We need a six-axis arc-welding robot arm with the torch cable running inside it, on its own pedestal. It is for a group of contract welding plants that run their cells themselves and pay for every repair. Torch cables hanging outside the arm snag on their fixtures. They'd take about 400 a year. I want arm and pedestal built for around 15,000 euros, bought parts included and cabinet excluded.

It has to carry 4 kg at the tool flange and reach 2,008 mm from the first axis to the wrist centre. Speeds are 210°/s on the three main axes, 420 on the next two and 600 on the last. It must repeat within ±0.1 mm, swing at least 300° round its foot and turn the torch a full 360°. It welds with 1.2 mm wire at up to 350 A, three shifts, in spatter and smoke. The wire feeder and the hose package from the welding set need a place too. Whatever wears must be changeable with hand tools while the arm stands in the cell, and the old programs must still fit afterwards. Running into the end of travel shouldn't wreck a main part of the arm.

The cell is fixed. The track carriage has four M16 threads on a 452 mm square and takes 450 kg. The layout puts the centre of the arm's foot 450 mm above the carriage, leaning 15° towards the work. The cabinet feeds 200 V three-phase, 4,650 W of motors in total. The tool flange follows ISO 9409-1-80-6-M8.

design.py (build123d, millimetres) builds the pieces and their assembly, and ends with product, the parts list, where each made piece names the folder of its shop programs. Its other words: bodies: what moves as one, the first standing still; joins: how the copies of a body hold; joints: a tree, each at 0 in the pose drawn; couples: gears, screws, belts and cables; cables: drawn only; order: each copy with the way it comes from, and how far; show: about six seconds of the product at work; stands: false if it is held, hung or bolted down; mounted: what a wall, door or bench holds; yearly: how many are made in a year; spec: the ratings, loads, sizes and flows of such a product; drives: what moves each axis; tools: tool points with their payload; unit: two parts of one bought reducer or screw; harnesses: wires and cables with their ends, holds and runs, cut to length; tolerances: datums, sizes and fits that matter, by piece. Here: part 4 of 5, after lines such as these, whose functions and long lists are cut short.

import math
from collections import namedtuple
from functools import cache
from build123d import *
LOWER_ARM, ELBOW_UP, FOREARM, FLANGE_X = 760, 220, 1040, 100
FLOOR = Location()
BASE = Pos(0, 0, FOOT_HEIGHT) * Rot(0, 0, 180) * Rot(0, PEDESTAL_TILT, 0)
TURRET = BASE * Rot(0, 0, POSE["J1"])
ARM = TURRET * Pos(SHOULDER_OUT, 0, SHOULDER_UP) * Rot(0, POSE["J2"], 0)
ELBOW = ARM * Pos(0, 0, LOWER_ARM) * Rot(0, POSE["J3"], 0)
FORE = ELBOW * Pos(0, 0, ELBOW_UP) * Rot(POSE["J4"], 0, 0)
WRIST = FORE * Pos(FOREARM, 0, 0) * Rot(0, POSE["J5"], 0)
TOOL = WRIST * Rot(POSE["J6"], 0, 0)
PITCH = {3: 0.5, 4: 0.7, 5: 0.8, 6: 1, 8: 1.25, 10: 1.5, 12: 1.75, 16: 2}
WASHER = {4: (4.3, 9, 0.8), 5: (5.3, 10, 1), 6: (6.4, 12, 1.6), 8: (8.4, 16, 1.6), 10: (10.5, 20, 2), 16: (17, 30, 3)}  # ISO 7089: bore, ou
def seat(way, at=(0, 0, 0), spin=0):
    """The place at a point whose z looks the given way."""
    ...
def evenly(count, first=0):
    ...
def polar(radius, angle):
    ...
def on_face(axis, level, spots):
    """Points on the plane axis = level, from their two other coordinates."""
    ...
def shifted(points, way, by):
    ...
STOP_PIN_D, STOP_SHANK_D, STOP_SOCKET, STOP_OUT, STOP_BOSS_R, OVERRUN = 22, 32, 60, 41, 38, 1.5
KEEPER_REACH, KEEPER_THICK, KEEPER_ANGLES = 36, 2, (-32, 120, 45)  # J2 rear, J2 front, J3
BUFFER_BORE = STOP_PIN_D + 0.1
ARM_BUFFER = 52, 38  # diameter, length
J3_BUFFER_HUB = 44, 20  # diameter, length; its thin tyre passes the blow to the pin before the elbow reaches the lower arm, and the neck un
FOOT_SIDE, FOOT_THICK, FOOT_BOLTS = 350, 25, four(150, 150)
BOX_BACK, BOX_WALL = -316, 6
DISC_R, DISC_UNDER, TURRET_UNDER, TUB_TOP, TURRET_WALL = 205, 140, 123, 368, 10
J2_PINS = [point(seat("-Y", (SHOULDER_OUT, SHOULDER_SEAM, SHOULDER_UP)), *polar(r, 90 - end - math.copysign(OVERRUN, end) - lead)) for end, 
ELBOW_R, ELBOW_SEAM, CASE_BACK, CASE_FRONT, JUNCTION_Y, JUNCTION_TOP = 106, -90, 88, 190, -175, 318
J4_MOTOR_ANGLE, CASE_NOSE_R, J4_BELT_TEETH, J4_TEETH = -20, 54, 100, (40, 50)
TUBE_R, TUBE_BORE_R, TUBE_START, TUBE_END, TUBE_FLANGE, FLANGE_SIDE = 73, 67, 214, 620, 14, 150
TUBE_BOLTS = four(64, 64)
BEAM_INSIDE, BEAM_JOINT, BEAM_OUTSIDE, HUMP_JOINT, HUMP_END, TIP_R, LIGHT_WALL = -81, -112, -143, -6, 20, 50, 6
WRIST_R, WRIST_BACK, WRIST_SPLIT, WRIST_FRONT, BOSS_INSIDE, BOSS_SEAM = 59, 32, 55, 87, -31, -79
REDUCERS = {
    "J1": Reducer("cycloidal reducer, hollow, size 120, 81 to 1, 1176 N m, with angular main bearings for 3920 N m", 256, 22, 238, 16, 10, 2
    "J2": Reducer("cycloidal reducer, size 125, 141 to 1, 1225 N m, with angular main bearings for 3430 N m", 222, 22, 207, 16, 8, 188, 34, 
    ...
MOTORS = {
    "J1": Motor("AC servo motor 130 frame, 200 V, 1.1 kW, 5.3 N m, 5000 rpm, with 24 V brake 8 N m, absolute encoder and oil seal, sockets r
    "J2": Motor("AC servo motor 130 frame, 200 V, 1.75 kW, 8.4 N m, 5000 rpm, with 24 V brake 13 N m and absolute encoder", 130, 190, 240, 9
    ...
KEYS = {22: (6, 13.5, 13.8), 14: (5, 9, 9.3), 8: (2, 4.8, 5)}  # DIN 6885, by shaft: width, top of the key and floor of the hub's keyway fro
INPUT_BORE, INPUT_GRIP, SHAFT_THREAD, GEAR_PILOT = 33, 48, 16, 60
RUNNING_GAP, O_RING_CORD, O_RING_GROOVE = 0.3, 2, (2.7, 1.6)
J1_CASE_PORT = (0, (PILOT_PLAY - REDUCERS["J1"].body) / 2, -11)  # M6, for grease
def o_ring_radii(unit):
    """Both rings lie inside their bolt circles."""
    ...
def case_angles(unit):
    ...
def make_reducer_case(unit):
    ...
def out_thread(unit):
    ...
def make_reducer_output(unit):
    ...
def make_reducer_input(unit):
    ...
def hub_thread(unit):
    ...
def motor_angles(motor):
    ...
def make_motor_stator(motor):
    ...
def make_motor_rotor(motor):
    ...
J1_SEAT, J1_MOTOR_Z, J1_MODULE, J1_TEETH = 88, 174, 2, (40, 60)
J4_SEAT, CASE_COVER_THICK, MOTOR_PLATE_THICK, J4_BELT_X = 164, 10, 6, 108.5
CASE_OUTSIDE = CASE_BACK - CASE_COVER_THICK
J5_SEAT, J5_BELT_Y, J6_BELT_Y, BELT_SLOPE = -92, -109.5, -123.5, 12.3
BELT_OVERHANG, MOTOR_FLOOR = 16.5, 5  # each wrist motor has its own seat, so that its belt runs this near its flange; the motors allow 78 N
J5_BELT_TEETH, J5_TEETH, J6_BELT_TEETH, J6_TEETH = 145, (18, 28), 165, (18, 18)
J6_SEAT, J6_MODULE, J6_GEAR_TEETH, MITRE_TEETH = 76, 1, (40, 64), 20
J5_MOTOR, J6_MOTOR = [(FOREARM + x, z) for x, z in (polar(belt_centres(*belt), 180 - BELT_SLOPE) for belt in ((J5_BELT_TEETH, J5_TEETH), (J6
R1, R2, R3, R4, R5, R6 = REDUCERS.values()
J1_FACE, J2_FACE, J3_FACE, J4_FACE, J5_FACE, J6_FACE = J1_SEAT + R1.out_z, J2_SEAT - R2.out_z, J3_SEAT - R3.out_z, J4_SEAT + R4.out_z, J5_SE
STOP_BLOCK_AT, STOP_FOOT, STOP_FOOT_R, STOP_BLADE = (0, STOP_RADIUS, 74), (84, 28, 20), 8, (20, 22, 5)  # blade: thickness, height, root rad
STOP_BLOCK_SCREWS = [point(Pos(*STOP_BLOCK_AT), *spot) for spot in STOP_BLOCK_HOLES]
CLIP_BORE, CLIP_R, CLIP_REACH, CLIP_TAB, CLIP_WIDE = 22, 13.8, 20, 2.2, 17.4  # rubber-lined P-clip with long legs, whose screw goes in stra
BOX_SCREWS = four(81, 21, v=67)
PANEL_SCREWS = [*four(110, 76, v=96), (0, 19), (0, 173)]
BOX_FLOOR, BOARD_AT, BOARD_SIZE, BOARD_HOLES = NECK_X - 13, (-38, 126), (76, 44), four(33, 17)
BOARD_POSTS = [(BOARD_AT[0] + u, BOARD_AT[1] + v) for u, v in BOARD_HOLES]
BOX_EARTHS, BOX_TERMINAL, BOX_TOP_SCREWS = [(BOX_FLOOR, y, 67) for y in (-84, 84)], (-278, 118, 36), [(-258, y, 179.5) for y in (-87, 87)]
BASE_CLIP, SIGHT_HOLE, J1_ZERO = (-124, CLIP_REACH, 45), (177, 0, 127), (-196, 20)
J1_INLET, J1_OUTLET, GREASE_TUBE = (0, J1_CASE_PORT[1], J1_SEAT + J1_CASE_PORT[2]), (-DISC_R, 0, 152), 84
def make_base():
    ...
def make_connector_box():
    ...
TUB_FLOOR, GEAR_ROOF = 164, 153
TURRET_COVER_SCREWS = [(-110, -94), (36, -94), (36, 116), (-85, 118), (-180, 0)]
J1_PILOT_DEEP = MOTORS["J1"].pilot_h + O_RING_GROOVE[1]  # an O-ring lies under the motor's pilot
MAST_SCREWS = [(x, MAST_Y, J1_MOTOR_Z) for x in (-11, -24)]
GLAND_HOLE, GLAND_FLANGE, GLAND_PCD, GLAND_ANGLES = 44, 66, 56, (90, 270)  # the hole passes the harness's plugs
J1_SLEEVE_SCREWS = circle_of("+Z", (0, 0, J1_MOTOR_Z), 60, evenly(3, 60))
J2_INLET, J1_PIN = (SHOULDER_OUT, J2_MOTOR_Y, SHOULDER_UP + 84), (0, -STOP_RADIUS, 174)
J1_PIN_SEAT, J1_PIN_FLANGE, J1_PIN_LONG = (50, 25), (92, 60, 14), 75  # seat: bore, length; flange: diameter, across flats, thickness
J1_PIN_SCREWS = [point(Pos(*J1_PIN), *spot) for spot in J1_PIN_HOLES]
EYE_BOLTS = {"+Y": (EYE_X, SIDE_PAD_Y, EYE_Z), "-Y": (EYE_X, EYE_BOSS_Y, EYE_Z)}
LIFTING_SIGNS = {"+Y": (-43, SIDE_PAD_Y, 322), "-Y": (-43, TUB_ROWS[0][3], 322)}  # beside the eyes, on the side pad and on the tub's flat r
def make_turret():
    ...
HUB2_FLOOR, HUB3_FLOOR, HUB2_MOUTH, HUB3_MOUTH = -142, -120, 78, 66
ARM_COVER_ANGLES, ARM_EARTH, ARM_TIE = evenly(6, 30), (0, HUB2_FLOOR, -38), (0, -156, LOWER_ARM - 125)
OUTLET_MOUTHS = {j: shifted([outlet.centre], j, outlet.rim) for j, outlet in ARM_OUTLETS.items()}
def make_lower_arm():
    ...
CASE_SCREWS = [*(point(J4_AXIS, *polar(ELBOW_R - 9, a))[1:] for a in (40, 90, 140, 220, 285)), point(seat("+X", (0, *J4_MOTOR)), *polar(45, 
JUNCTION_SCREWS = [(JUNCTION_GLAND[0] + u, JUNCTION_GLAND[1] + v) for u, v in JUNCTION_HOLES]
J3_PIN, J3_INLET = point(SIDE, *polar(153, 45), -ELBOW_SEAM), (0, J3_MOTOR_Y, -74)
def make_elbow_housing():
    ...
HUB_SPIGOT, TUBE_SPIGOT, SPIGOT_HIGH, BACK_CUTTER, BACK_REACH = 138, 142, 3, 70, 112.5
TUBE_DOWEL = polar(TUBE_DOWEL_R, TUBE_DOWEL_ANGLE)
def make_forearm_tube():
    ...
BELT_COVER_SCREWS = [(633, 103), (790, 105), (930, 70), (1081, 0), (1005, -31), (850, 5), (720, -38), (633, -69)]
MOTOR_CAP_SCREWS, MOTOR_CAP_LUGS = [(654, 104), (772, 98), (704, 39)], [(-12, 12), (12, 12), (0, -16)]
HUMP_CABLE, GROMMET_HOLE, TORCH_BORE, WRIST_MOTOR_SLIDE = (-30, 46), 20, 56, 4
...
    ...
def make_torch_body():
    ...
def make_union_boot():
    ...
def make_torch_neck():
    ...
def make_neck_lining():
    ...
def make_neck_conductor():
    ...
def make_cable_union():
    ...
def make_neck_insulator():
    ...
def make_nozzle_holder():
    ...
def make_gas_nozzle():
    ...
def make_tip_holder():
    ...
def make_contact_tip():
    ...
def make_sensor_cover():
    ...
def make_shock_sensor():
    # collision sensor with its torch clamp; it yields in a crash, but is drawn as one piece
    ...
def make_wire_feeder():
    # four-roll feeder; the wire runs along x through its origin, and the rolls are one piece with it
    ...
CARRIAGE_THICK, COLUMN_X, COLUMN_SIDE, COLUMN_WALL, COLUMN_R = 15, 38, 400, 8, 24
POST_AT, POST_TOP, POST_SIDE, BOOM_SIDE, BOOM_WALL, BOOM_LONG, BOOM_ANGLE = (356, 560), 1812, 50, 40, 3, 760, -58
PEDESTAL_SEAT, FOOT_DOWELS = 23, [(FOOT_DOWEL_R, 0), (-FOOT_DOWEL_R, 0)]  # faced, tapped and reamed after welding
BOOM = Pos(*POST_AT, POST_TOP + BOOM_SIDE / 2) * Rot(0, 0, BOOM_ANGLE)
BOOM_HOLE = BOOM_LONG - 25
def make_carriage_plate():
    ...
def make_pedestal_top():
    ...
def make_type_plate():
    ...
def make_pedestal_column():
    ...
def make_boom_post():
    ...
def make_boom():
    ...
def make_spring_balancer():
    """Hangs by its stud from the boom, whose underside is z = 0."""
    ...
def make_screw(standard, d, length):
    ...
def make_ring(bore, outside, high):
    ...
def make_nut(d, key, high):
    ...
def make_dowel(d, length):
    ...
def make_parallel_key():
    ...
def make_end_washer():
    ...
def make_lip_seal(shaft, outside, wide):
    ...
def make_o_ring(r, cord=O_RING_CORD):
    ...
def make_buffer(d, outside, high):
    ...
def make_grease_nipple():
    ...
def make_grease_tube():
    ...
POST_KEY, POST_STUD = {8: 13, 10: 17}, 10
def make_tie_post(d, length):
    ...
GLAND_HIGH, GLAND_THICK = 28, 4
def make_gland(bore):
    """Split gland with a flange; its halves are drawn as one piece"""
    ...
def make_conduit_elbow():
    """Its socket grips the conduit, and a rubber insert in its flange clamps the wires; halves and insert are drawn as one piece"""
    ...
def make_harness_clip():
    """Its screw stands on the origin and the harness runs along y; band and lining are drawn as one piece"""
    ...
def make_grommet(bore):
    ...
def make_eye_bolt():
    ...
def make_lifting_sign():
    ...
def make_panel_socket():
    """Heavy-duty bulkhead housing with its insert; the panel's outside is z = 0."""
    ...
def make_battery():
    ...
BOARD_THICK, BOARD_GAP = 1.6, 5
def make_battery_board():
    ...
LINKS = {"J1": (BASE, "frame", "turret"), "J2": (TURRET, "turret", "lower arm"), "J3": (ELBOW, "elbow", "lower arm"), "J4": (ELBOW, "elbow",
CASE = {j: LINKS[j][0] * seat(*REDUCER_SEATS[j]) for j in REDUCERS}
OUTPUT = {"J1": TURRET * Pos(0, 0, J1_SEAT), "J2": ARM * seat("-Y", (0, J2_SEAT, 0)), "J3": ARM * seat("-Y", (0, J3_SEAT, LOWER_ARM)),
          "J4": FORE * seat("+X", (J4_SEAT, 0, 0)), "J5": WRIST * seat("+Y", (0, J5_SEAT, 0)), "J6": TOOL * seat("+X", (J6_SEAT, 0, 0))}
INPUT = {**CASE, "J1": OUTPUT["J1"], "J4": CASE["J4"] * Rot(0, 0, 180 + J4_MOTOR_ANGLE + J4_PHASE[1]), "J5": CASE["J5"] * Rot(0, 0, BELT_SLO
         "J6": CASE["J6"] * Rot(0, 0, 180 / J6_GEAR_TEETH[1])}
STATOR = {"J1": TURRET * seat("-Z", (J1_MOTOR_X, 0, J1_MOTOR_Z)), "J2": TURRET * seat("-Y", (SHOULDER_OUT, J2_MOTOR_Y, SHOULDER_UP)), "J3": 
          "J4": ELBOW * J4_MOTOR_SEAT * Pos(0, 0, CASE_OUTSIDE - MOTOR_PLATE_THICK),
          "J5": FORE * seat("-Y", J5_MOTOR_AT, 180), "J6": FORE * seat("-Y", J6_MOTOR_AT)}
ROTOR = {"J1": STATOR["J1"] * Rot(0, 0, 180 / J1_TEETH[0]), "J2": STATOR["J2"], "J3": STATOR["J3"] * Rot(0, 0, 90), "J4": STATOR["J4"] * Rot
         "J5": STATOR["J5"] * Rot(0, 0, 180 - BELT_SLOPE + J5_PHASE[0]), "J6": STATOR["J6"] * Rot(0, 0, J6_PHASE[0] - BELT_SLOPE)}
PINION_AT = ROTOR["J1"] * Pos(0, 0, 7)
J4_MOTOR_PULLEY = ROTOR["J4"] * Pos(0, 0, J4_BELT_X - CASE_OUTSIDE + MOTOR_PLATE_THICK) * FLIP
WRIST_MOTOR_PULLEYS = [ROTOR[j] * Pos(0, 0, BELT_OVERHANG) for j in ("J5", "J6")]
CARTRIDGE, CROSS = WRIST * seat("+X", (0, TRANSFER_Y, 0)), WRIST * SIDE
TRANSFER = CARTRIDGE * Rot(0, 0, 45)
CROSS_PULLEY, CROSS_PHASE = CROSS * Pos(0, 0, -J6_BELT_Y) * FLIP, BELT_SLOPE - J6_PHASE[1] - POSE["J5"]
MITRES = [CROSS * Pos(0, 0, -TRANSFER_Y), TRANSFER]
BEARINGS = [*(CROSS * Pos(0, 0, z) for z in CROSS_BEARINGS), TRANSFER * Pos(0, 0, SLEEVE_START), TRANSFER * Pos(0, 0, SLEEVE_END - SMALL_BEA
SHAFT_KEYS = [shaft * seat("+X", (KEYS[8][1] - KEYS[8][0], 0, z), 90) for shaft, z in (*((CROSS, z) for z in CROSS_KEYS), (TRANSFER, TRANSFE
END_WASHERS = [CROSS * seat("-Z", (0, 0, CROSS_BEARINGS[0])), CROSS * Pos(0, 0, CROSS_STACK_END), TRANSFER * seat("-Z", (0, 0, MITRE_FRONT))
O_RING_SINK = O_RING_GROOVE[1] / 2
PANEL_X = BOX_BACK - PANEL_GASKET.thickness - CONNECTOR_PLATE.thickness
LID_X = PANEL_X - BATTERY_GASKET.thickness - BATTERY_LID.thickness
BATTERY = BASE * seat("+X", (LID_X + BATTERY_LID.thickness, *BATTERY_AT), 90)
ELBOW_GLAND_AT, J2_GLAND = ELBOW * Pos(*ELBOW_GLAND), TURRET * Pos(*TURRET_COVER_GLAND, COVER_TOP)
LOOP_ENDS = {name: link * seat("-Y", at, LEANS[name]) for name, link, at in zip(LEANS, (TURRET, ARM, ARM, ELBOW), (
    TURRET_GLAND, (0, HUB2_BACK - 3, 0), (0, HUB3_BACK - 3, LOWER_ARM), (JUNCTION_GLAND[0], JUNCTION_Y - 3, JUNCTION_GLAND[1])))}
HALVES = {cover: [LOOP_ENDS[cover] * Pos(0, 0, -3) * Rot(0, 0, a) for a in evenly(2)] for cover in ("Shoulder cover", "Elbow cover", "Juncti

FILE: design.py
STOP_PINS = [link * seat("-Y", at, angle) for link, at, angle in zip((TURRET, TURRET, ELBOW), (*J2_PINS, J3_PIN), KEEPER_ANGLES)]
J3_BUFFER_AT = STOP_PINS[2] * Pos(0, 0, STOP_OUT - 1 - J3_BUFFER_HUB[1])
J5_BUFFER_AT = WRIST * seat("+X", (WRIST_SPLIT, 0, 0)) * seat("-X", J5_STOP)
CLIPS = [BASE * seat("-Z", BASE_CLIP, 90), *(TURRET * seat("-X", at, turn) for at, turn in zip(MAST_CLIP_SCREWS, evenly(2)))]
TIE_POSTS = {"J4 tie post": (ELBOW * seat("-X", (CASE_OUTSIDE, *ELBOW_POSTS[0])), 8, 60), "Elbow tie post": (ELBOW * seat("-X", (CASE_OUTSIDE, *ELBOW_POSTS[1])), 10, 110)}
FEEDER_BUSH_SEATS = [ELBOW * seat("-Y", (x, FEEDER_BRACKET_Y, ELBOW_UP + z)) for x, z in FEEDER_SCREWS]
GREASE_INLETS = [BASE * seat("-Y", J1_INLET) * Pos(0, 0, GREASE_TUBE), TURRET * seat("+Y", J2_INLET), ELBOW * seat("+Y", J3_INLET)]
DRAW_BOLT_SEATS = {j: ROTOR[j] * Pos(0, 0, MOTORS[j].shaft_l + INPUT_GRIP) for j in ("J2", "J3")}
EARTH_POINTS = {"Base": ("frame", BASE * seat("-X", BOX_EARTHS[0])), "Screen": ("frame", BASE * seat("-X", BOX_EARTHS[1])), "Outside": ("frame", BASE * seat("+Y", BOX_TERMINAL)),
                "Arm": ("lower arm", ARM * seat("-Y", ARM_EARTH)), "Forearm": ("forearm", FORE * seat("+Y", BEAM_EARTH))}
ON_WASHER = Pos(0, 0, 1)
GROMMET_AT = FORE * seat("+X", (TUBE_END + SPIGOT_HIGH + 0.5, *HUMP_CABLE))
ELBOW_BUNDLE, J2_BUNDLE, WRIST_BUNDLE = 25, 12, 12


# ================================================================ screws: standard, thread, length, body, places
def row(frame, way, points, lift=0):
    return [frame * seat(way, p) for p in shifted(points, way, lift)]


def ring(place, z, pcd, angles, flip=False):
    return [place * Pos(*polar(pcd / 2, a), z) * Rot(180 * flip, 0, 0) for a in angles]


def case_screws(joint, length):
    unit = REDUCERS[joint]
    return CAP, unit.screw, length, LINKS[joint][1], ring(CASE[joint], unit.flange, unit.pcd, case_angles(unit))


def output_screws(joint, length, grip):
    unit = REDUCERS[joint]
    return CAP, unit.out_screw, length, LINKS[joint][2], ring(OUTPUT[joint], unit.out_z + grip, unit.out_pcd, unit.out_angles, grip < 0)


def input_screws(joint, length, grip):
    unit = REDUCERS[joint]
    return CAP, unit.hub[3], length, f"{joint} input", ring(INPUT[joint], unit.end + grip, unit.hub[1], evenly(unit.hub[2]), grip < 0)


def motor_screws(joint, length, body):
    motor = MOTORS[joint]
    return CAP, motor.screw, length, body, ring(STATOR[joint], -motor.flange, motor.pcd, motor_angles(motor), True)


# Cap screws are class 12.9, button screws and foot bolts 10.9. All take medium thread lock, but for the earth screws,
# the grease plugs (PTFE tape) and the screws of board and battery; where a tapped hole opens into grease, it seals as well.
# In aluminium they are tightened to 2.5 (M4), 5 (M5), 8 (M6), 20 (M8) and 30 N m (M10), and on the insulating bushes to 5 (M6) and 10 N m (M8).
CAP, BUTTON, SUNK, HEX, GRUB = "ISO4762", "ISO7380", "ISO10642", "ISO4017", "ISO4026"
SCREWS = {
    "Foot bolt": (HEX, 16, 50, "frame", row(BASE, "+Z", on_face("Z", FOOT_THICK, FOOT_BOLTS), 3)),
    "Connector box screw": (CAP, 6, 25, "frame", row(BASE, "-X", on_face("X", BOX_FLOOR, BOX_SCREWS))),
    "Board screw": (CAP, 3, 12, "frame", row(BASE, "-X", on_face("X", BOX_FLOOR, BOARD_POSTS), BOARD_GAP + BOARD_THICK)),
    "Battery screw": (CAP, 3, 5, "frame", ring(BATTERY, 2, 2 * BATTERY_EARS, evenly(2))),
    "Battery lid screw": (BUTTON, 4, 8, "frame", row(BASE, "-X", on_face("X", LID_X, BATTERY_LID_SCREWS))),
    "Box blanking screw": (BUTTON, 4, 6, "frame", row(BASE, "+Z", BOX_TOP_SCREWS)), "Wrist blanking screw": (BUTTON, 4, 6, "wrist", row(WRIST, "+Y", WRIST_BLANKS)),  # in threads for the user's fittings
    "Panel screw": (CAP, 5, 16, "frame", row(BASE, "-X", on_face("X", PANEL_X, PANEL_SCREWS))),
    "Socket screw": (CAP, 4, 8, "frame", row(BASE, "-X", on_face("X", PANEL_X, SOCKET_SCREWS), 4)),
    "J1 case screw": case_screws("J1", 40), "J2 case screw": case_screws("J2", 40), "J3 case screw": case_screws("J3", 35),
    "J4 case screw": case_screws("J4", 25), "J5 case screw": case_screws("J5", 16), "J6 case screw": case_screws("J6", 12),
    "J1 output screw": output_screws("J1", 80, R1.out_screw + 1 - R1.depth - R1.out_z), "J2 output screw": output_screws("J2", 40, J2_FACE - HUB2_FLOOR),
    "J3 output screw": output_screws("J3", 35, J3_FACE - HUB3_FLOOR), "J4 output screw": output_screws("J4", 20, HUB_SEAT - 1),
    "J5 output screw": output_screws("J5", 20, KNUCKLE_SEAT - J5_FACE), "J6 output screw": output_screws("J6", 12, 5),
    "Centre gear screw": input_screws("J1", 25, 17), "J4 pulley screw": input_screws("J4", 20, -13), "J5 pulley screw": input_screws("J5", 10, -5.8), "J6 gear screw": input_screws("J6", 8, -4),
    "J1 motor screw": motor_screws("J1", 25, "turret"), "J2 motor screw": motor_screws("J2", 25, "turret"), "J3 motor screw": motor_screws("J3", 25, "elbow"), "J4 motor screw": motor_screws("J4", 12, "elbow"),
    "Wrist motor screw": (CAP, 4, 12, "forearm", [p for j in ("J5", "J6") for p in ring(STATOR[j], MOTOR_FLOOR + WASHER[4][2], MOTORS["Wrist"].pcd, motor_angles(MOTORS["Wrist"]))]),
    **{f"{j} draw bolt": (CAP, 6, 60, f"{j} input", [place * ON_WASHER]) for j, place in DRAW_BOLT_SEATS.items()},
    **{f"{j} grease plug": (GRUB, 10, 10, "lower arm", row(ARM, j, mouth, -0.5)) for j, mouth in OUTLET_MOUTHS.items()},
    "J1 grease plug": (GRUB, 8, 8, "turret", row(TURRET, "-X", [J1_OUTLET], -0.5)),
    **{f"{link} earth screw": (CAP, 5, 8, body, [place * ON_WASHER]) for link, (body, place) in EARTH_POINTS.items()},
    "Sight hole screw": (CAP, 8, 12, "frame", row(BASE, "+X", [SIGHT_HOLE])),  # closes the hole through which the J1 stop pin is inspected, at 90 degrees
    "J1 stop pin screw": (CAP, 10, 35, "turret", row(TURRET, "+Z", J1_PIN_SCREWS, J1_PIN_FLANGE[2])), "Stop block screw": (CAP, 10, 25, "frame", row(BASE, "+Z", STOP_BLOCK_SCREWS, STOP_BLOCK_GRIP)),
    **{f"{j} keeper screw": (CAP, 6, 12, LINKS[j][1], [place * Pos(KEEPER_REACH, 0, KEEPER_THICK) for place in pins]) for j, pins in (("J2", STOP_PINS[:2]), ("J3", STOP_PINS[2:]))},
    "Harness mast screw": (CAP, 6, 16, "turret", row(TURRET, "+Z", MAST_SCREWS, BRACKET_THICK)),
    "Base clip screw": (CAP, 6, 12, "frame", [CLIPS[0] * Pos(0, 0, CLIP_TAB)]), "Mast clip screw": (CAP, 6, 8, "turret", [place * Pos(0, 0, CLIP_TAB) for place in CLIPS[1:]]),
    "Harness hood screw": (BUTTON, 4, 6, "turret", row(TURRET, "+Z", on_face("Z", COVER_TOP, HOOD_SCREWS), HOOD_WALL)),
    "J5 buffer screw": (CAP, 6, 25, "wrist", [J5_BUFFER_AT * Pos(0, 0, J5_BUFFER[1])]),
    "J1 sleeve screw": (CAP, 3, 8, "turret", row(TURRET, "+Z", J1_SLEEVE_SCREWS, 4)), "J4 sleeve screw": (CAP, 3, 10, "elbow", row(ELBOW, "-X", on_face("X", CASE_OUTSIDE, J4_SLEEVE_SCREWS), 4)),
    "Turret cover screw": (BUTTON, 5, 10, "turret", row(TURRET, "+Z", on_face("Z", TUB_TOP, TURRET_COVER_SCREWS), 3)),
    "Arm cover screw": (BUTTON, 5, 10, "lower arm", [p for cover, mouth in zip(HALVES, (HUB2_MOUTH, HUB3_MOUTH)) for p in ring(LOOP_ENDS[cover], 0, 2 * mouth + 18, ARM_COVER_ANGLES)]),
    **{f"{name} gland screw": (BUTTON, 4, 10, body, ring(place, GLAND_THICK, GLAND_PCD, GLAND_ANGLES))
       for name, body, place in (("Elbow", "elbow", ELBOW_GLAND_AT), ("J2", "turret", J2_GLAND), *zip(LOOP_ENDS, ("turret", "lower arm", "lower arm", "elbow"), LOOP_ENDS.values()))},
    "Belt lid screw": (BUTTON, 4, 10, "elbow", row(ELBOW, "-X", on_face("X", CASE_OUTSIDE, BELT_LID_SCREWS), BELT_LID.thickness)),
    "Junction lid screw": (BUTTON, 4, 10, "elbow", row(ELBOW, "-Y", on_face("Y", JUNCTION_Y, JUNCTION_SCREWS), 3)),
    "Gear case screw": (CAP, 6, 20, "elbow", row(ELBOW, "-X", on_face("X", CASE_OUTSIDE, CASE_SCREWS))),
    "Motor plate screw": (CAP, 5, 16, "elbow", row(ELBOW, "-X", on_face("X", CASE_OUTSIDE, MOTOR_PLATE_SCREWS), MOTOR_PLATE_THICK + WASHER[5][2])),
    "Feeder bracket screw": (CAP, 8, 16, "elbow", row(ELBOW, "-X", on_face("X", CASE_OUTSIDE, FEEDER_FOOT_SCREWS), BRACKET_THICK)),
    "Feeder screw": (CAP, 6, 25, "elbow", [place * Pos(0, 0, BUSH_COLLAR + WASHER[6][2]) for place in FEEDER_BUSH_SEATS]),
    "Tube screw": (CAP, 10, 35, "forearm", row(FORE, "+X", on_face("X", TUBE_START, TUBE_BOLTS), TUBE_FLANGE + WASHER[10][2])),
    "Beam front screw": (CAP, 10, 35, "forearm", row(FORE, "+X", on_face("X", TUBE_END, TUBE_BOLTS[:2]), TUBE_FLANGE + WASHER[10][2])),
    "Beam rear screw": (CAP, 10, 35, "forearm", row(FORE, "-X", on_face("X", TUBE_END, TUBE_BOLTS[2:]), TUBE_FLANGE + WASHER[10][2])),
    "Belt cover screw": (CAP, 4, 20, "forearm", row(FORE, "-Y", on_face("Y", BEAM_JOINT, BELT_COVER_SCREWS), COVER_GRIP)),
    "Motor cap screw": (CAP, 4, 20, "forearm", row(FORE, "+Y", on_face("Y", HUMP_JOINT, MOTOR_CAP_SCREWS), COVER_GRIP)),
    "Wrist cap screw": (BUTTON, 3, 6, "wrist", row(WRIST, "+Y", on_face("Y", BOSS_INSIDE, WRIST_CAP_SCREWS), 1.5)),
    "Sleeve screw": (CAP, 3, 10, "wrist", row(WRIST, "+X", on_face("X", SLEEVE_END, SLEEVE_SCREWS))),
    "J6 housing screw": (CAP, 4, 20, "wrist", row(WRIST, "+X", on_face("X", WRIST_SPLIT, J6_HOUSING_SCREWS), 12)),
    "Adapter screw": (BUTTON, 8, 35, "flange", row(TOOL, "+X", on_face("X", BRACKET_X, TOOL_SCREWS), BUSH_COLLAR + WASHER[8][2])),
    "Gauge screw": (CAP, 6, 12, "flange", row(TOOL, "-Z", [(GAUGE_SCREW_X, 0, BRACKET_OUT)])),
    "Torch bracket screw": (CAP, 6, 20, "flange", row(TOOL, "-X", on_face("X", ADAPTER_X, BRACKET_SCREWS))),
    "Sensor screw": (CAP, 6, 25, "flange", row(TOOL, "+X", on_face("X", SENSOR_END, SENSOR_SCREWS), BRACKET_BAR)),
    "Pinion set screw": (GRUB, 6, 8, "J1 rotor", row(PINION_AT, "+X", [(KEYS[22][1], 0, PINION_LOCK)], 8)),
    "J4 pulley set screw": (GRUB, 4, 6, "J4 rotor", row(J4_MOTOR_PULLEY, "+X", [(KEYS[14][1], 0, PULLEY_LOCK)], 6)),
    **{f"{j} pulley set screw": (GRUB, 4, 5, f"{j} rotor", row(place, "+X", [(KEYS[8][1], 0, PULLEY_LOCK)], 5)) for j, place in zip(("J5", "J6"), WRIST_MOTOR_PULLEYS)},
    **{f"{name} screw": (SUNK, 3, 10, f"{name.split()[0].lower()} shaft", [place * Pos(0, 0, END_WASHER[1])]) for name, place in zip(("Cross mitre", "Cross pulley", "Transfer mitre"), END_WASHERS)},
    "Torch set screw": (GRUB, 6, 16, "flange", row(TOOL, "-Z", [(TORCH_LOCK[0], 0, TORCH_FLAT)], 16)),
}
WASHERS = {screw.rpartition(" ")[0] + " washer": screw for screw in ("Foot bolt", "Motor plate screw", "Tube screw", "Beam front screw", "Beam rear screw", "Wrist motor screw", "Adapter screw", "Feeder screw")}


def washers(name):
    _, d, _, _, places = SCREWS[WASHERS[name]]
    washer = make_ring(*WASHER[d])
    return [place * Pos(0, 0, -WASHER[d][2]) * washer for place in places]


def screws(name):
    standard, d, length, _, places = SCREWS[name]
    return [place * make_screw(standard, d, length) for place in places]


if __name__ == "__main__":
    wrist_stator, wrist_rotor = make_motor_stator(MOTORS["Wrist"]), make_motor_rotor(MOTORS["Wrist"])
    wrist_pulley, mitre_gear, nipple = make_stock_pulley(J5_TEETH[0], 8, 10, 13, 2), make_mitre_gear(), make_grease_nipple()
    inner_ring, outer_ring = make_ring(SMALL_BEARING[0], 10.6, SMALL_BEARING[2]), make_ring(10.7, *SMALL_BEARING[1:])
    input_seal, stop_pin, stop_keeper, buffer = make_lip_seal(35, 52, 7), make_stop_pin(), make_stop_keeper(), make_buffer(BUFFER_BORE, *ARM_BUFFER)
    parallel_key, end_washer, conduit_elbow, harness_clip = make_parallel_key(), make_end_washer(), make_conduit_elbow(), make_harness_clip()
    shoulder_cover, elbow_cover, junction_lid = make_shoulder_cover(), make_elbow_cover(), make_junction_lid()
    foot_dowel, tube_dowel, tool_dowel = make_dowel(12, 24), make_dowel(6, 16), make_dowel(8, 16)
    spacer, dowel, panel_socket = make_ring(3.2, 6, BOARD_GAP), make_dowel(4, 12), make_panel_socket()
    sealing_ring, earth_washer, bush, eye_bolt = make_ring(6.2, 10, 1), make_ring(5.3, 10, 1), make_insulating_bush(*INSULATING_BUSH[8]), make_eye_bolt()
    feeder_bush, lifting_sign = make_insulating_bush(*INSULATING_BUSH[6]), make_lifting_sign()
    assembly = Compound(children=[
        FLOOR * make_carriage_plate(),  # Carriage plate-1
        Pos(COLUMN_X, 0, CARRIAGE_THICK) * make_pedestal_column(),  # Pedestal column-1
        BASE * Pos(0, 0, -PEDESTAL_SEAT) * make_pedestal_top(),  # Pedestal top-1
        *[place * foot_dowel for place in row(BASE, "+Z", on_face("Z", -13, FOOT_DOWELS))],  # Foot dowel
        seat("-X", (COLUMN_X - COLUMN_SIDE / 2, 0, 272)) * make_type_plate(),  # Type plate-1
        Pos(*POST_AT, CARRIAGE_THICK) * Rot(0, 0, BOOM_ANGLE) * make_boom_post(),  # Boom post-1
        BOOM * make_boom(),  # Boom-1
        BOOM * Pos(BOOM_HOLE, 0, -BOOM_SIDE / 2) * make_spring_balancer(),  # Spring balancer-1
        BOOM * Pos(BOOM_HOLE, 0, BOOM_WALL - BOOM_SIDE / 2) * make_ring(10.4, 18, BOOM_SIDE - 2 * BOOM_WALL),  # Boom spacer-1
        BOOM * Pos(BOOM_HOLE, 0, BOOM_SIDE / 2) * make_nut(10, 16, 8.4),  # Balancer nut-1
        BASE * make_base(),  # Base-1
        *washers("Foot washer"),  # Foot washer
        BASE * make_connector_box(),  # Connector box-1
        BASE * seat("+X", (BOX_BACK - PANEL_GASKET.thickness, 0, 0)) * make_panel_gasket(),  # Panel gasket-1
        BASE * seat("+X", (PANEL_X, 0, 0)) * make_connector_plate(),  # Connector plate-1
        *[place * panel_socket for place in row(BASE, "-X", on_face("X", PANEL_X, SOCKETS_AT))],  # Panel socket
        *[place * spacer for place in row(BASE, "-X", on_face("X", BOX_FLOOR, BOARD_POSTS))],  # Board spacer
        BASE * seat("-X", (BOX_FLOOR - BOARD_GAP, *BOARD_AT)) * make_battery_board(),  # Battery board-1
        BATTERY * make_battery(),  # Encoder battery-1
        BASE * seat("+X", (LID_X, 0, 0)) * make_battery_lid(),  # Battery lid-1
        BASE * seat("+X", (PANEL_X - BATTERY_GASKET.thickness, 0, 0)) * make_battery_gasket(),  # Battery gasket-1
        BASE * seat("-Y", J1_INLET) * make_grease_tube(),  # Grease tube-1
        *[place * stop_pin for place in STOP_PINS],  # Stop pin
        *[place * stop_keeper for place in STOP_PINS],  # Stop keeper
        TURRET * Pos(*J1_PIN) * make_j1_stop_pin(),  # J1 stop pin-1
        BASE * Pos(*STOP_BLOCK_AT) * make_j1_stop_block(),  # J1 stop block-1
        J5_BUFFER_AT * make_buffer(6.2, *J5_BUFFER),  # J5 buffer-1
        TURRET * make_turret(),  # Turret-1
        TURRET * Pos(0, 0, TUB_TOP) * make_turret_cover(),  # Turret cover-1
        *[TURRET * seat(way, at, 90) * eye_bolt for way, at in EYE_BOLTS.items()],  # Eye bolt
        *[TURRET * seat(way, at) * lifting_sign for way, at in LIFTING_SIGNS.items()],  # Lifting sign
        *[place * earth_washer for _, place in EARTH_POINTS.values()],  # Earth washer
        TURRET * Pos(0, 0, J1_MOTOR_Z - 122) * make_j1_cable_sleeve(),  # J1 cable sleeve-1
        INPUT["J1"] * Pos(0, 0, R1.end) * make_j1_centre_gear(),  # J1 centre gear-1
        PINION_AT * make_j1_pinion(),  # J1 pinion-1
        TURRET * seat("-Z", (0, 0, GEAR_ROOF + 8)) * make_lip_seal(60, 80, 8),  # J1 lip seal-1
        *[STATOR[j] * Pos(0, 0, 9) * input_seal for j in ("J2", "J3")],  # Input lip seal
        *[place * Pos(0, 0, STOP_OUT - 1 - ARM_BUFFER[1]) * buffer for place in STOP_PINS[:2]],  # Arm buffer
        J3_BUFFER_AT * make_ring(BUFFER_BORE, *J3_BUFFER_HUB),  # J3 buffer hub-1
        J3_BUFFER_AT * make_buffer(J3_BUFFER_HUB[0], ARM_BUFFER[0], J3_BUFFER_HUB[1]),  # J3 buffer tyre-1
        *[place * nipple for place in GREASE_INLETS],  # Grease nipple
        *[place * sealing_ring for place in DRAW_BOLT_SEATS.values()],  # Sealing ring
        STATOR["J1"] * Pos(0, 0, J1_PILOT_DEEP - O_RING_SINK) * make_o_ring((MOTORS["J1"].pilot - O_RING_CORD) / 2),  # J1 motor O-ring-1
        CASE["J1"] * make_reducer_case(R1),  # J1 reducer case-1
        OUTPUT["J1"] * make_reducer_output(R1),  # J1 reducer output-1
        INPUT["J1"] * make_reducer_input(R1),  # J1 reducer input-1
        CASE["J1"] * Pos(0, 0, O_RING_SINK) * make_o_ring(o_ring_radii(R1)[0]),  # J1 case O-ring-1

        OUTPUT["J1"] * Pos(0, 0, R1.out_z - O_RING_SINK) * make_o_ring(o_ring_radii(R1)[1]),  # J1 output O-ring-1
        CASE["J2"] * make_reducer_case(R2),  # J2 reducer case-1
        OUTPUT["J2"] * make_reducer_output(R2),  # J2 reducer output-1
        INPUT["J2"] * make_reducer_input(R2),  # J2 reducer input-1
        CASE["J2"] * Pos(0, 0, O_RING_SINK) * make_o_ring(o_ring_radii(R2)[0]),  # J2 case O-ring-1
        OUTPUT["J2"] * Pos(0, 0, R2.out_z - O_RING_SINK) * make_o_ring(o_ring_radii(R2)[1]),  # J2 output O-ring-1
        CASE["J3"] * make_reducer_case(R3),  # J3 reducer case-1
        OUTPUT["J3"] * make_reducer_output(R3),  # J3 reducer output-1
        INPUT["J3"] * make_reducer_input(R3),  # J3 reducer input-1
        CASE["J3"] * Pos(0, 0, O_RING_SINK) * make_o_ring(o_ring_radii(R3)[0]),  # J3 case O-ring-1
        OUTPUT["J3"] * Pos(0, 0, R3.out_z - O_RING_SINK) * make_o_ring(o_ring_radii(R3)[1]),  # J3 output O-ring-1
        CASE["J4"] * make_reducer_case(R4),  # J4 reducer case-1
        OUTPUT["J4"] * make_reducer_output(R4),  # J4 reducer output-1
        INPUT["J4"] * make_reducer_input(R4),  # J4 reducer input-1
        CASE["J5"] * make_reducer_case(R5),  # J5 reducer case-1
        OUTPUT["J5"] * make_reducer_output(R5),  # J5 reducer output-1
        INPUT["J5"] * make_reducer_input(R5),  # J5 reducer input-1
        CASE["J6"] * make_reducer_case(R6),  # J6 reducer case-1
        OUTPUT["J6"] * make_reducer_output(R6),  # J6 reducer output-1
        INPUT["J6"] * make_reducer_input(R6),  # J6 reducer input-1
        STATOR["J1"] * make_motor_stator(MOTORS["J1"]),  # J1 motor stator-1
        ROTOR["J1"] * make_motor_rotor(MOTORS["J1"]),  # J1 motor rotor-1
        STATOR["J2"] * make_motor_stator(MOTORS["J2"]),  # J2 motor stator-1
        ROTOR["J2"] * make_motor_rotor(MOTORS["J2"]),  # J2 motor rotor-1
        STATOR["J3"] * make_motor_stator(MOTORS["J3"]),  # J3 motor stator-1
        ROTOR["J3"] * make_motor_rotor(MOTORS["J3"]),  # J3 motor rotor-1
        STATOR["J4"] * make_motor_stator(MOTORS["J4"]),  # J4 motor stator-1
        ROTOR["J4"] * make_motor_rotor(MOTORS["J4"]),  # J4 motor rotor-1
        *[STATOR[j] * wrist_stator for j in ("J5", "J6")],  # Wrist motor stator
        *[ROTOR[j] * wrist_rotor for j in ("J5", "J6")],  # Wrist motor rotor
        ARM * make_lower_arm(),  # Lower arm-1
        *[place * shoulder_cover for place in HALVES["Shoulder cover"]],  # Shoulder cover
        *[place * elbow_cover for place in HALVES["Elbow cover"]],  # Elbow cover
        ELBOW * make_elbow_housing(),  # Elbow housing-1
        *[place * junction_lid for place in HALVES["Junction lid"]],  # Junction lid
        ELBOW * seat("+X", (CASE_OUTSIDE, 0, 0)) * make_gear_case_cover(),  # Gear case cover-1
        ELBOW * seat("+X", (CASE_OUTSIDE - BELT_LID.thickness, 0, 0)) * make_belt_lid(),  # Belt lid-1
        STATOR["J4"] * make_j4_motor_plate(),  # J4 motor plate-1
        J4_MOTOR_PULLEY * make_stock_pulley(J4_TEETH[0], 14, 16, 16, 1),  # J4 motor pulley-1
        INPUT["J4"] * Pos(0, 0, R4.end - 13) * make_j4_pulley(),  # J4 pulley-1
        ELBOW * J4_MOTOR_SEAT * Pos(0, 0, J4_BELT_X) * Rot(0, 0, 180) * make_belt(J4_BELT_TEETH, J4_TEETH),  # J4 belt-1
        ELBOW * seat("-X", (CASE_OUTSIDE + 130, 0, ELBOW_UP)) * make_j4_cable_sleeve(),  # J4 cable sleeve-1
        ELBOW * seat("-X", (CASE_OUTSIDE, FEEDER_BRACKET_Y - BEND_R, ELBOW_UP)) * make_feeder_bracket(),  # Feeder bracket-1
        ELBOW * seat("-Y", (0, FEEDER_SIDE, ELBOW_UP)) * make_feeder_insulator(),  # Feeder insulator-1
        *[place * feeder_bush for place in FEEDER_BUSH_SEATS],  # Feeder bush
        ELBOW * Pos(0, 0, ELBOW_UP) * make_wire_feeder(),  # Wire feeder-1
        FORE * seat("+X", (HUB_BACK, 0, 0)) * make_forearm_hub(),  # Forearm hub-1
        FORE * make_forearm_tube(),  # Forearm tube-1
        *[FORE * seat("+X", (x - 8, *TUBE_DOWEL)) * tube_dowel for x in (TUBE_START, TUBE_END)],  # Tube dowel
        FORE * make_wrist_beam(),  # Wrist beam-1
        FORE * make_belt_cover(),  # Belt cover-1
        FORE * make_motor_cap(),  # Motor cap-1
        *[place * wrist_pulley for place in WRIST_MOTOR_PULLEYS],  # Wrist motor pulley
        INPUT["J5"] * Pos(0, 0, R5.end - 9) * make_j5_pulley(),  # J5 pulley-1
        CROSS_PULLEY * make_stock_pulley(J6_TEETH[1], 8, 6, 12.5, 1, CROSS_PHASE, PULLEY_RECESS),  # Cross shaft pulley-1
        FORE * seat("-Y", (J5_MOTOR[0], J5_BELT_Y, J5_MOTOR[1]), -BELT_SLOPE) * make_belt(J5_BELT_TEETH, J5_TEETH),  # J5 belt-1
        FORE * seat("-Y", (J6_MOTOR[0], J6_BELT_Y, J6_MOTOR[1]), -BELT_SLOPE) * make_belt(J6_BELT_TEETH, J6_TEETH),  # J6 belt-1
        WRIST * make_wrist_housing(),  # Wrist housing-1
        WRIST * seat("+Y", (0, BOSS_INSIDE, 0)) * make_wrist_cap(),  # Wrist cap-1
        CROSS * make_cross_shaft(),  # Cross shaft-1
        *[place * mitre_gear for place in MITRES],  # Mitre gear
        *[place * inner_ring for place in BEARINGS],  # Bearing inner ring
        *[place * outer_ring for place in BEARINGS],  # Bearing outer ring
        BEARINGS[0] * Pos(0, 0, SMALL_BEARING[2]) * make_ring(8.1, 10, CROSS_SPACER),  # Cross spacer-1
        BEARINGS[2] * Pos(0, 0, SMALL_BEARING[2]) * make_ring(8.1, 10, TRANSFER_SPACER),  # Transfer spacer-1
        *[place * parallel_key for place in SHAFT_KEYS],  # Parallel key
        *[place * end_washer for place in END_WASHERS],  # End washer
        CARTRIDGE * make_bearing_sleeve(),  # Bearing sleeve-1
        CARTRIDGE * Pos(0, 0, SLEEVE_FLANGE_X - SHIM) * make_sleeve_shim(),  # Sleeve shim-1
        CROSS * Pos(0, 0, MITRE_BACK) * make_ring(8.1, 14, SHIM),  # Mitre shim-1
        TRANSFER * make_transfer_shaft(),  # Transfer shaft-1
        TRANSFER * make_j6_pinion(),  # J6 pinion-1
        INPUT["J6"] * Pos(0, 0, J6_GEAR_X - J6_SEAT) * make_j6_gear(),  # J6 gear-1
        WRIST * seat("+X", (GEAR_FLOOR - 6, 0, 0)) * make_lip_seal(35, 45, 6),  # J6 lip seal-1
        *[place * dowel for place in row(WRIST, "+X", on_face("X", WRIST_SPLIT - 6, WRIST_DOWELS))],  # Wrist dowel
        WRIST * seat("+X", (WRIST_SPLIT, 0, 0)) * make_j6_housing(),  # J6 housing-1
        TOOL * seat("+X") * make_tool_flange(),  # Tool flange-1
        TOOL * seat("+X") * make_centre_tube(),  # Centre tube-1
        *[place * tool_dowel for place in row(TOOL, "+X", [(FLANGE_X - 9, *TOOL_PIN), (ADAPTER_X - 7, *ADAPTER_PIN)])],  # Tool dowel
        TOOL * seat("+X") * make_insulating_ring(),  # Insulating ring-1
        TOOL * seat("+X") * make_j6_cable_sleeve(),  # J6 cable sleeve-1
        TOOL * seat("+X") * make_torch_adapter(),  # Torch adapter-1
        *[place * bush for place in row(TOOL, "+X", on_face("X", BRACKET_X, TOOL_SCREWS))],  # Insulating bush
        TOOL * seat("-Y", (0, TORCH_BRACKET.thickness / 2, 0)) * make_torch_bracket(),  # Torch bracket-1
        TOOL * make_shock_sensor(),  # Shock sensor-1
        TOOL * make_sensor_cover(),  # Sensor cover-1
        TOOL * seat("+X") * make_torch_body(),  # Torch body-1
        TOOL * make_torch_neck(),  # Torch neck-1
        TOOL * make_neck_lining(),  # Neck lining-1
        TOOL * make_neck_conductor(),  # Neck conductor-1
        TOOL * seat("+X") * make_cable_union(),  # Cable union-1
        TOOL * seat("+X", (NECK_CONDUCTOR.start + UNION_GRIP, 0, 0)) * make_nut(12, 18, 6),  # Union lock nut-1
        TOOL * seat("+X", (NECK_CONDUCTOR.start - 0.4 * UNION_CORD, 0, 0)) * make_o_ring(UNION_RING_R, UNION_CORD),  # Union O-ring-1
        TOOL * seat("+X") * make_union_boot(),  # Union boot-1
        TOOL * seat("+X", (354, 0, 0)) * make_ring(TORCH_NECK.d, 23, 6),  # Neck collar-1
        TOOL * NOZZLE_AXIS * make_neck_insulator(),  # Neck insulator-1
        TOOL * NOZZLE_AXIS * make_nozzle_holder(),  # Nozzle holder-1
        TOOL * NOZZLE_AXIS * make_tip_holder(),  # Tip holder-1
        TOOL * NOZZLE_AXIS * make_contact_tip(),  # Contact tip-1
        TOOL * NOZZLE_AXIS * make_gas_nozzle(),  # Gas nozzle-1
        ELBOW_GLAND_AT * make_gland(ELBOW_BUNDLE),  # Elbow cable gland-1
        J2_GLAND * make_gland(J2_BUNDLE),  # J2 cable gland-1
        *[place * conduit_elbow for place in LOOP_ENDS.values()],  # Conduit elbow
        GROMMET_AT * make_grommet(WRIST_BUNDLE),  # Wrist grommet-1
        TURRET * seat("-X", MAST_BEND, 90) * make_harness_mast(),  # Harness mast-1
        TURRET * Pos(0, 0, COVER_TOP) * make_harness_hood(),  # Harness hood-1
        *[place * harness_clip for place in CLIPS],  # Harness clip
        TIE_POSTS["J4 tie post"][0] * make_tie_post(*TIE_POSTS["J4 tie post"][1:]),  # J4 tie post-1
        TIE_POSTS["Elbow tie post"][0] * make_tie_post(*TIE_POSTS["Elbow tie post"][1:]),  # Elbow tie post-1
        *screws("Foot bolt"),  # Foot bolt
        *screws("Connector box screw"),  # Connector box screw
        *screws("Board screw"),  # Board screw
        *screws("Battery screw"),  # Battery screw
        *screws("Panel screw"),  # Panel screw
        *screws("Socket screw"),  # Socket screw
        *screws("J1 case screw"),  # J1 case screw
        *screws("J2 case screw"),  # J2 case screw
        *screws("J3 case screw"),  # J3 case screw
        *screws("J4 case screw"),  # J4 case screw
        *screws("J5 case screw"),  # J5 case screw
        *screws("J6 case screw"),  # J6 case screw
        *screws("J1 output screw"),  # J1 output screw
        *screws("J2 output screw"),  # J2 output screw
        *screws("J3 output screw"),  # J3 output screw
        *screws("J4 output screw"),  # J4 output screw
        *screws("J5 output screw"),  # J5 output screw
        *screws("J6 output screw"),  # J6 output screw
        *screws("Centre gear screw"),  # Centre gear screw
        *screws("J4 pulley screw"),  # J4 pulley screw
        *screws("J5 pulley screw"),  # J5 pulley screw
        *screws("J6 gear screw"),  # J6 gear screw
        *screws("J1 motor screw"),  # J1 motor screw
        *screws("J2 motor screw"),  # J2 motor screw
        *screws("J3 motor screw"),  # J3 motor screw
        *screws("J4 motor screw"),  # J4 motor screw
        *screws("Wrist motor screw"),  # Wrist motor screw
        *screws("J2 draw bolt"),  # J2 draw bolt
        *screws("J3 draw bolt"),  # J3 draw bolt
        *screws("J1 grease plug"),  # J1 grease plug
        *screws("J2 grease plug"),  # J2 grease plug
        *screws("J3 grease plug"),  # J3 grease plug
        *screws("Base earth screw"),  # Base earth screw
        *screws("Arm earth screw"),  # Arm earth screw
        *screws("Sight hole screw"),  # Sight hole screw
        *screws("J1 sleeve screw"),  # J1 sleeve screw
        *screws("J4 sleeve screw"),  # J4 sleeve screw
        *screws("Turret cover screw"),  # Turret cover screw
        *screws("Arm cover screw"),  # Arm cover screw
        *screws("Junction lid screw"),  # Junction lid screw
        *screws("Gear case screw"),  # Gear case screw
        *screws("Motor plate screw"),  # Motor plate screw
        *screws("Feeder bracket screw"),  # Feeder bracket screw
        *screws("Feeder screw"),  # Feeder screw
        *screws("Tube screw"),  # Tube screw
        *screws("Beam front screw"),  # Beam front screw
        *screws("Beam rear screw"),  # Beam rear screw
        *screws("Belt cover screw"),  # Belt cover screw
        *screws("Motor cap screw"),  # Motor cap screw
        *screws("Wrist cap screw"),  # Wrist cap screw
        *screws("Sleeve screw"),  # Sleeve screw
        *screws("J6 housing screw"),  # J6 housing screw
        *screws("Adapter screw"),  # Adapter screw
        *screws("Torch bracket screw"),  # Torch bracket screw
        *screws("Sensor screw"),  # Sensor screw
        *screws("Pinion set screw"),  # Pinion set screw
        *screws("J4 pulley set screw"),  # J4 pulley set screw
        *screws("J5 pulley set screw"),  # J5 pulley set screw
        *screws("J6 pulley set screw"),  # J6 pulley set screw
        *screws("Cross pulley screw"),  # Cross pulley screw
        *screws("Cross mitre screw"),  # Cross mitre screw
        *screws("Transfer mitre screw"),  # Transfer mitre screw
        *screws("Torch set screw"),  # Torch set screw
        *screws("Battery lid screw"),  # Battery lid screw
        *screws("Box blanking screw"),  # Box blanking screw
        *screws("Wrist blanking screw"),  # Wrist blanking screw
        *screws("Screen earth screw"),  # Screen earth screw
        *screws("Outside earth screw"),  # Outside earth screw
        *screws("Forearm earth screw"),  # Forearm earth screw
        *screws("J5 buffer screw"),  # J5 buffer screw
        *screws("Turret gland screw"),  # Turret gland screw
        *screws("Elbow gland screw"),  # Elbow gland screw
        *screws("J2 gland screw"),  # J2 gland screw
        *screws("Shoulder cover gland screw"),  # Shoulder cover gland screw
        *screws("Elbow cover gland screw"),  # Elbow cover gland screw
        *screws("Junction lid gland screw"),  # Junction lid gland screw
        *screws("J1 stop pin screw"),  # J1 stop pin screw
        *screws("Stop block screw"),  # Stop block screw
        *screws("J2 keeper screw"),  # J2 keeper screw
        *screws("J3 keeper screw"),  # J3 keeper screw
        *screws("Harness mast screw"),  # Harness mast screw
        *screws("Base clip screw"),  # Base clip screw
        *screws("Mast clip screw"),  # Mast clip screw
        *screws("Harness hood screw"),  # Harness hood screw
        *screws("Belt lid screw"),  # Belt lid screw
        *screws("Gauge screw"),  # Gauge screw
        *washers("Motor plate washer"),  # Motor plate washer
        *washers("Tube washer"),  # Tube washer
        *washers("Beam front washer"),  # Beam front washer
        *washers("Beam rear washer"),  # Beam rear washer
        *washers("Wrist motor washer"),  # Wrist motor washer
        *washers("Adapter washer"),  # Adapter washer
        *washers("Feeder washer"),  # Feeder washer
    ])

# ================================================================ product
IVORY, GREY, ORANGE = "#e4dcc0 paint", "#77786f paint", "#e0601a paint"
IRON, DUCTILE, A356, ALU, S235, S355, DC01, ALLOY = "cast iron", "ductile iron", "aluminium A356", "aluminium 6061-T6", "mild steel S235", "structural steel S355", "steel DC01", "alloy steel 42CrMo4"
MADE = {
    "Carriage plate": (S235, GREY), "Pedestal column": (S235, GREY), "Pedestal top": (S235, GREY), "Type plate": (S235, GREY), "Boom post": (S235, ORANGE), "Boom": (S235, ORANGE),
    "Base": (IRON, IVORY), "Connector box": (A356, IVORY), "Panel gasket": ("rubber NBR", "black rubber"), "Connector plate": (S235, IVORY), "Battery board": ("FR4", "green plastic"),
    "Turret": (IRON, IVORY), "Turret cover": (DC01, IVORY), "J1 cable sleeve": ("acetal (POM)", "white plastic"),
    "Lower arm": (DUCTILE, IVORY), "Shoulder cover": (DC01, IVORY), "Elbow cover": (DC01, IVORY),
    "Elbow housing": (A356, IVORY), "Junction lid": (DC01, IVORY), "Gear case cover": (ALU, IVORY), "J4 motor plate": (S235, "zinc steel"), "J4 pulley": (ALU, "aluminium"),
    "J4 cable sleeve": ("acetal (POM)", "white plastic"), "Feeder bracket": (S355, "black paint"),
    "Forearm hub": (ALU, IVORY), "Forearm tube": (A356, IVORY), "Wrist beam": (A356, IVORY), "Belt cover": (A356, IVORY), "Motor cap": (A356, IVORY), "J5 pulley": (ALU, "aluminium"),
    "Wrist housing": (A356, IVORY), "Wrist cap": (DC01, IVORY), "Cross shaft": (ALLOY, "bright steel"), "Bearing sleeve": ("steel C45", "bright steel"), "Transfer shaft": (ALLOY, "bright steel"),
    "J6 housing": (ALU, IVORY), "Tool flange": ("steel C45", "blackened steel"), "Centre tube": ("steel C45", "bright steel"),
    "Insulating ring": ("phenolic laminate", "black plastic"), "J6 cable sleeve": ("acetal (POM)", "white plastic"), "Torch adapter": (ALU, "aluminium"), "Torch bracket": (S355, "blackened steel"),
    "Stop pin": (ALLOY, "bright steel"), "Stop keeper": (DC01, "zinc steel"), "J1 stop pin": (ALLOY, "blackened steel"), "J1 stop block": (ALLOY, "bright steel"),
    "Harness mast": (S355, "zinc steel"), "Harness hood": ("PC-ABS V0", IVORY.replace("paint", "plastic")), "Sleeve shim": (DC01, "bright steel"), "Belt lid": (DC01, IVORY), "Battery lid": (DC01, IVORY), "Battery gasket": ("rubber NBR", "black rubber"),
    "Feeder insulator": ("phenolic laminate", "black plastic"),
}


def thread(size, start, end, male=False):
    d, pitch = size if isinstance(size, tuple) else (size, PITCH[size])
    return {"male": male, "d": d, "pitch": pitch, "from": list(start), "to": list(end)}


def threads_round(d, pcd, angles, start, end):
    return [thread(d, (*polar(pcd / 2, a), start), (*polar(pcd / 2, a), end)) for a in angles]


def bought(name, material, finish, grams, threads=(), **more):
    return {"bought": name, "material": material, "finish": finish, "grams": grams, **({"threads": list(threads)} if threads else {}), **more}


def stock_pulley(teeth, bore, flanges, grams, *lock):
    return bought(f"timing pulley HTD 5M, {teeth} teeth, 9 mm belt, bore {bore} with keyway, {flanges}", "aluminium 6061", "aluminium", grams, lock)


pieces = {name: {"folder": name.lower().replace(" ", "_"), "material": material, "finish": finish} for name, (material, finish) in MADE.items()}
pieces |= {name: {"bought": f"{standard} M{d}x{length}", "finish": "zinc steel" if standard == HEX else "blackened steel"} for name, (standard, d, length, _, _) in SCREWS.items()}
pieces |= {name: {"bought": f"ISO7089 M{SCREWS[screw][1]}", "finish": pieces[screw]["finish"]} for name, screw in WASHERS.items()}
for joint, unit in REDUCERS.items():
    pieces[f"{joint} reducer case"] = bought(unit.name, "alloy steel", "grey steel", unit.grams[0], [thread(6, J1_CASE_PORT, *shifted([J1_CASE_PORT], "+Y", 9))] * (unit is R1))
    pieces[f"{joint} reducer output"] = bought(unit.name, "bearing steel", "bright steel", unit.grams[1], () if unit is R1 else threads_round(unit.out_screw, unit.out_pcd, unit.out_angles, unit.out_z, unit.out_z - out_thread(unit)))
    pieces[f"{joint} reducer input"] = bought(unit.name, "alloy steel", "bright steel", unit.grams[2], threads_round(unit.hub[3], unit.hub[1], evenly(unit.hub[2]), unit.end, unit.end - math.copysign(hub_thread(unit), unit.end)) if unit.hub else ())
    for side, r in zip(("case", "output"), o_ring_radii(unit)) if "cycloidal" in unit.name else ():
        pieces[f"{joint} {side} O-ring"] = {"bought": f"ORING {2 * r - O_RING_CORD:g}x{O_RING_CORD}"}
for joint, motor in MOTORS.items():
    pieces[f"{joint} motor stator"] = bought(motor.name, "aluminium", "black paint", motor.grams[0], threads_round(motor.screw, motor.pcd, motor_angles(motor), 0, -motor.flange) if motor.side < 60 else ())
    pieces[f"{joint} motor rotor"] = bought(motor.name, "steel", "bright steel", motor.grams[1], [thread(6, (0, 0, motor.shaft_l), (0, 0, motor.shaft_l - SHAFT_THREAD))] if motor.shaft == 22 else ())
for joint, teeth in (("J4", J4_BELT_TEETH), ("J5", J5_BELT_TEETH), ("J6", J6_BELT_TEETH)):
    pieces[f"{joint} belt"] = bought(f"timing belt HTD 5M, 9 wide, endless, {5 * teeth} long, {teeth} teeth", "rubber", "black rubber", round(0.17 * teeth), flexible=True)
for name, (_, d, length) in TIE_POSTS.items():
    pieces[name] = bought(f"hexagon standoff M{d} x {length}, male", "steel", "zinc steel", round(0.007 * POST_KEY[d] ** 2 * length), [thread(d, (0, 0, 0), (0, 0, -POST_STUD), True)])
SWAN_NECK, NOZZLE_INSULATOR = "swan neck of a robot MIG torch, 40 degrees, gas cooled, 350 A", "nozzle insulator of glass-bonded mica for 600 C, in a brass jacket"
J3_BUFFER = "buffer roller 52 x 20, bore 22: a 4 mm tyre of polyurethane, 92 Shore A, cast on a steel hub"
SHOCK_SENSOR, WRIST_BEARING = "torch shock sensor with clamp, normally closed contact 24 V", "deep groove ball bearing 688-2RS C3, 8 x 16 x 5"
pieces |= {
    "Spring balancer": bought("spring balancer 3 to 5 kg, with M10 stud", "aluminium", "grey paint", 1100, [thread(10, (0, 0, BOOM_SIDE + 12), (0, 0, 25), True)]),
    "Boom spacer": bought("spacer sleeve 10.4 x 18 x 34", "steel", "zinc steel", 45),
    "Balancer nut": {"bought": "ISO4032 M10"}, "Foot dowel": {"bought": "ISO2338 12x24"}, "Tube dowel": {"bought": "ISO2338 6x16"}, "Wrist dowel": {"bought": "ISO2338 4x12"}, "Tool dowel": {"bought": "ISO2338 8x16"},
    "Bearing inner ring": bought(WRIST_BEARING, "bearing steel", "bright steel", 1.3), "Bearing outer ring": bought(WRIST_BEARING, "bearing steel", "bright steel", 2.7),
    "Cross spacer": bought(f"ground spacer sleeve 8.1 x 10 x {CROSS_SPACER:g}", "steel", "bright steel", 4.3), "Transfer spacer": bought(f"ground spacer sleeve 8.1 x 10 x {TRANSFER_SPACER:g}", "steel", "bright steel", 2.4),
    "Parallel key": bought(f"parallel key DIN6885 A 2 x 2 x {KEY_LONG}, steel C45", "steel C45", "bright steel", 0.3), "End washer": bought("countersunk washer for M3, 11 x 2", "steel", "blackened steel", 1.2),
    "J1 centre gear": bought("centre gear for the hollow size 120 unit: spur gear, module 2, 60 teeth, case hardened, flanks ground to grade 5", "alloy steel", "bright steel", 1400),
    "J1 pinion": bought("input pinion for the hollow size 120 unit: spur gear, module 2, 40 teeth, bore 22 with keyway, case hardened, flanks ground to grade 5", "alloy steel", "bright steel", 740,
                        [thread(6, (KEYS[22][2], 0, PINION_LOCK), (23, 0, PINION_LOCK))]),
    "J6 gear": bought("input gear for the flat hollow unit 25: spur gear, module 1, 64 teeth, case hardened, flanks ground to grade 5", "alloy steel", "bright steel", 129),
    "J6 pinion": bought("input pinion for the flat hollow unit 25: spur gear, module 1, 40 teeth, bore 8 with keyway, case hardened, flanks ground to grade 5", "alloy steel", "bright steel", 90),
    "Panel socket": bought("heavy-duty bulkhead socket 16B, 40 contacts and leading earth, 16 A, 500 V", "aluminium", "grey paint", 190),
    "Board spacer": bought("spacer sleeve 3.2 x 6 x 5", "PA6", "white plastic", 0.1),
    "Encoder battery": bought("lithium encoder battery 3.6 V 4.8 Ah, primary, in holder with leads", "ABS", "black plastic", 50),
    "Arm buffer": bought("polyurethane sleeve 22 x 52 x 38, 90 Shore A", "TPU", "#c9b060 plastic", 80),
    "J3 buffer hub": bought(J3_BUFFER, "steel", "bright steel", 178), "J3 buffer tyre": bought(J3_BUFFER, "TPU", "#c9b060 plastic", 14),
    "J5 buffer": bought("stop buffer 14 x 14, polyurethane on a steel bush", "steel", "#c9b060 plastic", 7),
    "Grease tube": bought(f"grease nipple extension M6 x {GREASE_TUBE}", "steel", "zinc steel", 48, [thread(6, (0, 0, 0), (0, 0, -6), True), thread(6, (0, 0, GREASE_TUBE), (0, 0, GREASE_TUBE - 8))]),
    "Mitre shim": bought("shim ring DIN 988, bore 8, outside 14, 0.5 thick", "steel", "bright steel", 0.4),
    "Eye bolt": bought("eye bolt DIN 580 M12", "steel", "zinc steel", 180, [thread(12, (0, 0, 0), (0, 0, -20), True)]),
    "Lifting sign": bought("lifting sign 40 x 64 x 1, printed aluminium, self-adhesive: hang by both eyes and a third sling round the lower arm, never by the eyes alone", "aluminium", "#f2c230 paint", 7),
    "J1 lip seal": bought("rotary shaft seal 60 x 80 x 8, type A, nbr", "rubber NBR", "black rubber", 25), "Input lip seal": bought("rotary shaft seal 35 x 52 x 7, type A, nbr", "rubber NBR", "black rubber", 12),
    "J6 lip seal": bought("rotary shaft seal 35 x 45 x 6, type A, nbr", "rubber NBR", "black rubber", 7),
    "Grease nipple": bought("grease nipple DIN 71412 A M6", "steel", "zinc steel", 3, [thread(6, (0, 0, 0), (0, 0, -5), True)]),
    "J4 motor pulley": stock_pulley(J4_TEETH[0], 14, "one flange", 110, thread(4, (9.3, 0, PULLEY_LOCK), (16, 0, PULLEY_LOCK))),
    "Wrist motor pulley": stock_pulley(J5_TEETH[0], 8, "two flanges", 22, thread(4, (KEYS[8][2], 0, PULLEY_LOCK), (10, 0, PULLEY_LOCK))),
    "Cross shaft pulley": stock_pulley(J6_TEETH[1], 8, "one flange, counterbored", 17),
    "Mitre gear": bought("mitre bevel gear, module 1, 20 teeth, bore 8 with keyway, hardened", "alloy steel", "bright steel", 14),
    "Wire feeder": bought("four-roll robot wire feeder, 22 m/min", "aluminium", "black paint", 4000, [thread(6, (x, FEEDER_SIDE, z), (x, FEEDER_SIDE + 14, z)) for x, z in FEEDER_SCREWS]),
    "Shock sensor": bought(SHOCK_SENSOR, "aluminium", "black paint", 520,
                           [thread(6, (TORCH_LOCK[0], 0, -12), TORCH_LOCK), *(thread(6, (SENSOR_END, y, z), (SENSOR_END - 15, y, z)) for y, z in SENSOR_SCREWS)]),
    "Sensor cover": bought(SHOCK_SENSOR, "PA6", "#cfc6b0 plastic", 9),
    "Harness clip": bought("long-leg P-clip 22 mm, rubber-lined steel, M6 hole 20 from the bundle", "steel", "zinc steel", 17), "J2 cable gland": bought("split flange gland, cable 10 to 13 mm", "PA6", "black plastic", 26),
    "Elbow cable gland": bought("split flange gland for 25 mm corrugated conduit", "PA6", "black plastic", 27),
    "Conduit elbow": bought("split flange elbow, 45 degrees, for 25 mm corrugated conduit, with a strain relief clamp for the wires", "PA6", "black plastic", 34),
    "J1 motor O-ring": {"bought": f"ORING {MOTORS['J1'].pilot - 2 * O_RING_CORD}x{O_RING_CORD}"}, "Earth washer": bought("serrated lock washer DIN 6798 A for M5", "spring steel", "zinc steel", 0.3),
    "Sealing ring": bought("flat sealing ring DIN 7603 6 x 10 x 1, copper, for M6", "copper", "copper", 0.4),
    "Insulating bush": bought("insulating shoulder bush for M8, 10.8 x 9.5, collar 17 x 2", "phenolic laminate", "black plastic", 1),
    "Feeder bush": bought("insulating shoulder bush for M6, 8.5 x 8.5, collar 16 x 2", "phenolic laminate", "black plastic", 0.8),
    "Torch body": bought(SWAN_NECK, "brass", "brass", 560), "Neck collar": bought(SWAN_NECK, "silicone", "black rubber", 2), "Torch neck": bought(SWAN_NECK, "brass", "brass", 74),
    "Neck lining": bought(SWAN_NECK, "glass cloth", "white plastic", 20),
    "Neck conductor": bought(SWAN_NECK, "copper", "copper", 205, [thread(UNION_THREAD, (NECK_CONDUCTOR.start, 0, 0), (NECK_LINING.start, 0, 0), True)]),
    "Tip holder": bought(SWAN_NECK, "brass", "brass", 52, [thread(6, (0, 0, TIP_SEAT), (0, 0, 155)), thread(HOLDER_THREAD, (0, 0, 124), (0, 0, CORE_END), True)]),
    "Neck insulator": bought(NOZZLE_INSULATOR, "mica", "black plastic", 35, [thread(HOLDER_THREAD, (0, 0, 124), (0, 0, CORE_END + 1)), thread(NOZZLE_THREAD, (0, 0, 117), (0, 0, NOZZLE_SEAT - 3), True)]),
    "Nozzle holder": bought(NOZZLE_INSULATOR, "brass", "brass", 30),
    "Contact tip": bought("contact tip M6 x 30 for 1.2 mm wire, CuCrZr", "copper", "copper", 10, [thread(6, (0, 0, 163), (0, 0, 157), True)]),
    "Gas nozzle": bought("gas nozzle, conical, bore 16, nickel plated", "copper", "chrome", 170, [thread(NOZZLE_THREAD, (0, 0, NOZZLE_SEAT), (0, 0, 121))]),
    "Union lock nut": {"bought": "ISO4035 M12x1"}, "Union O-ring": {"bought": f"ORING {2 * UNION_RING_R - UNION_CORD}x{UNION_CORD}"},

    "Union boot": bought("insulating boot of the coaxial torch cable", "silicone", "#b8322a plastic", 14),
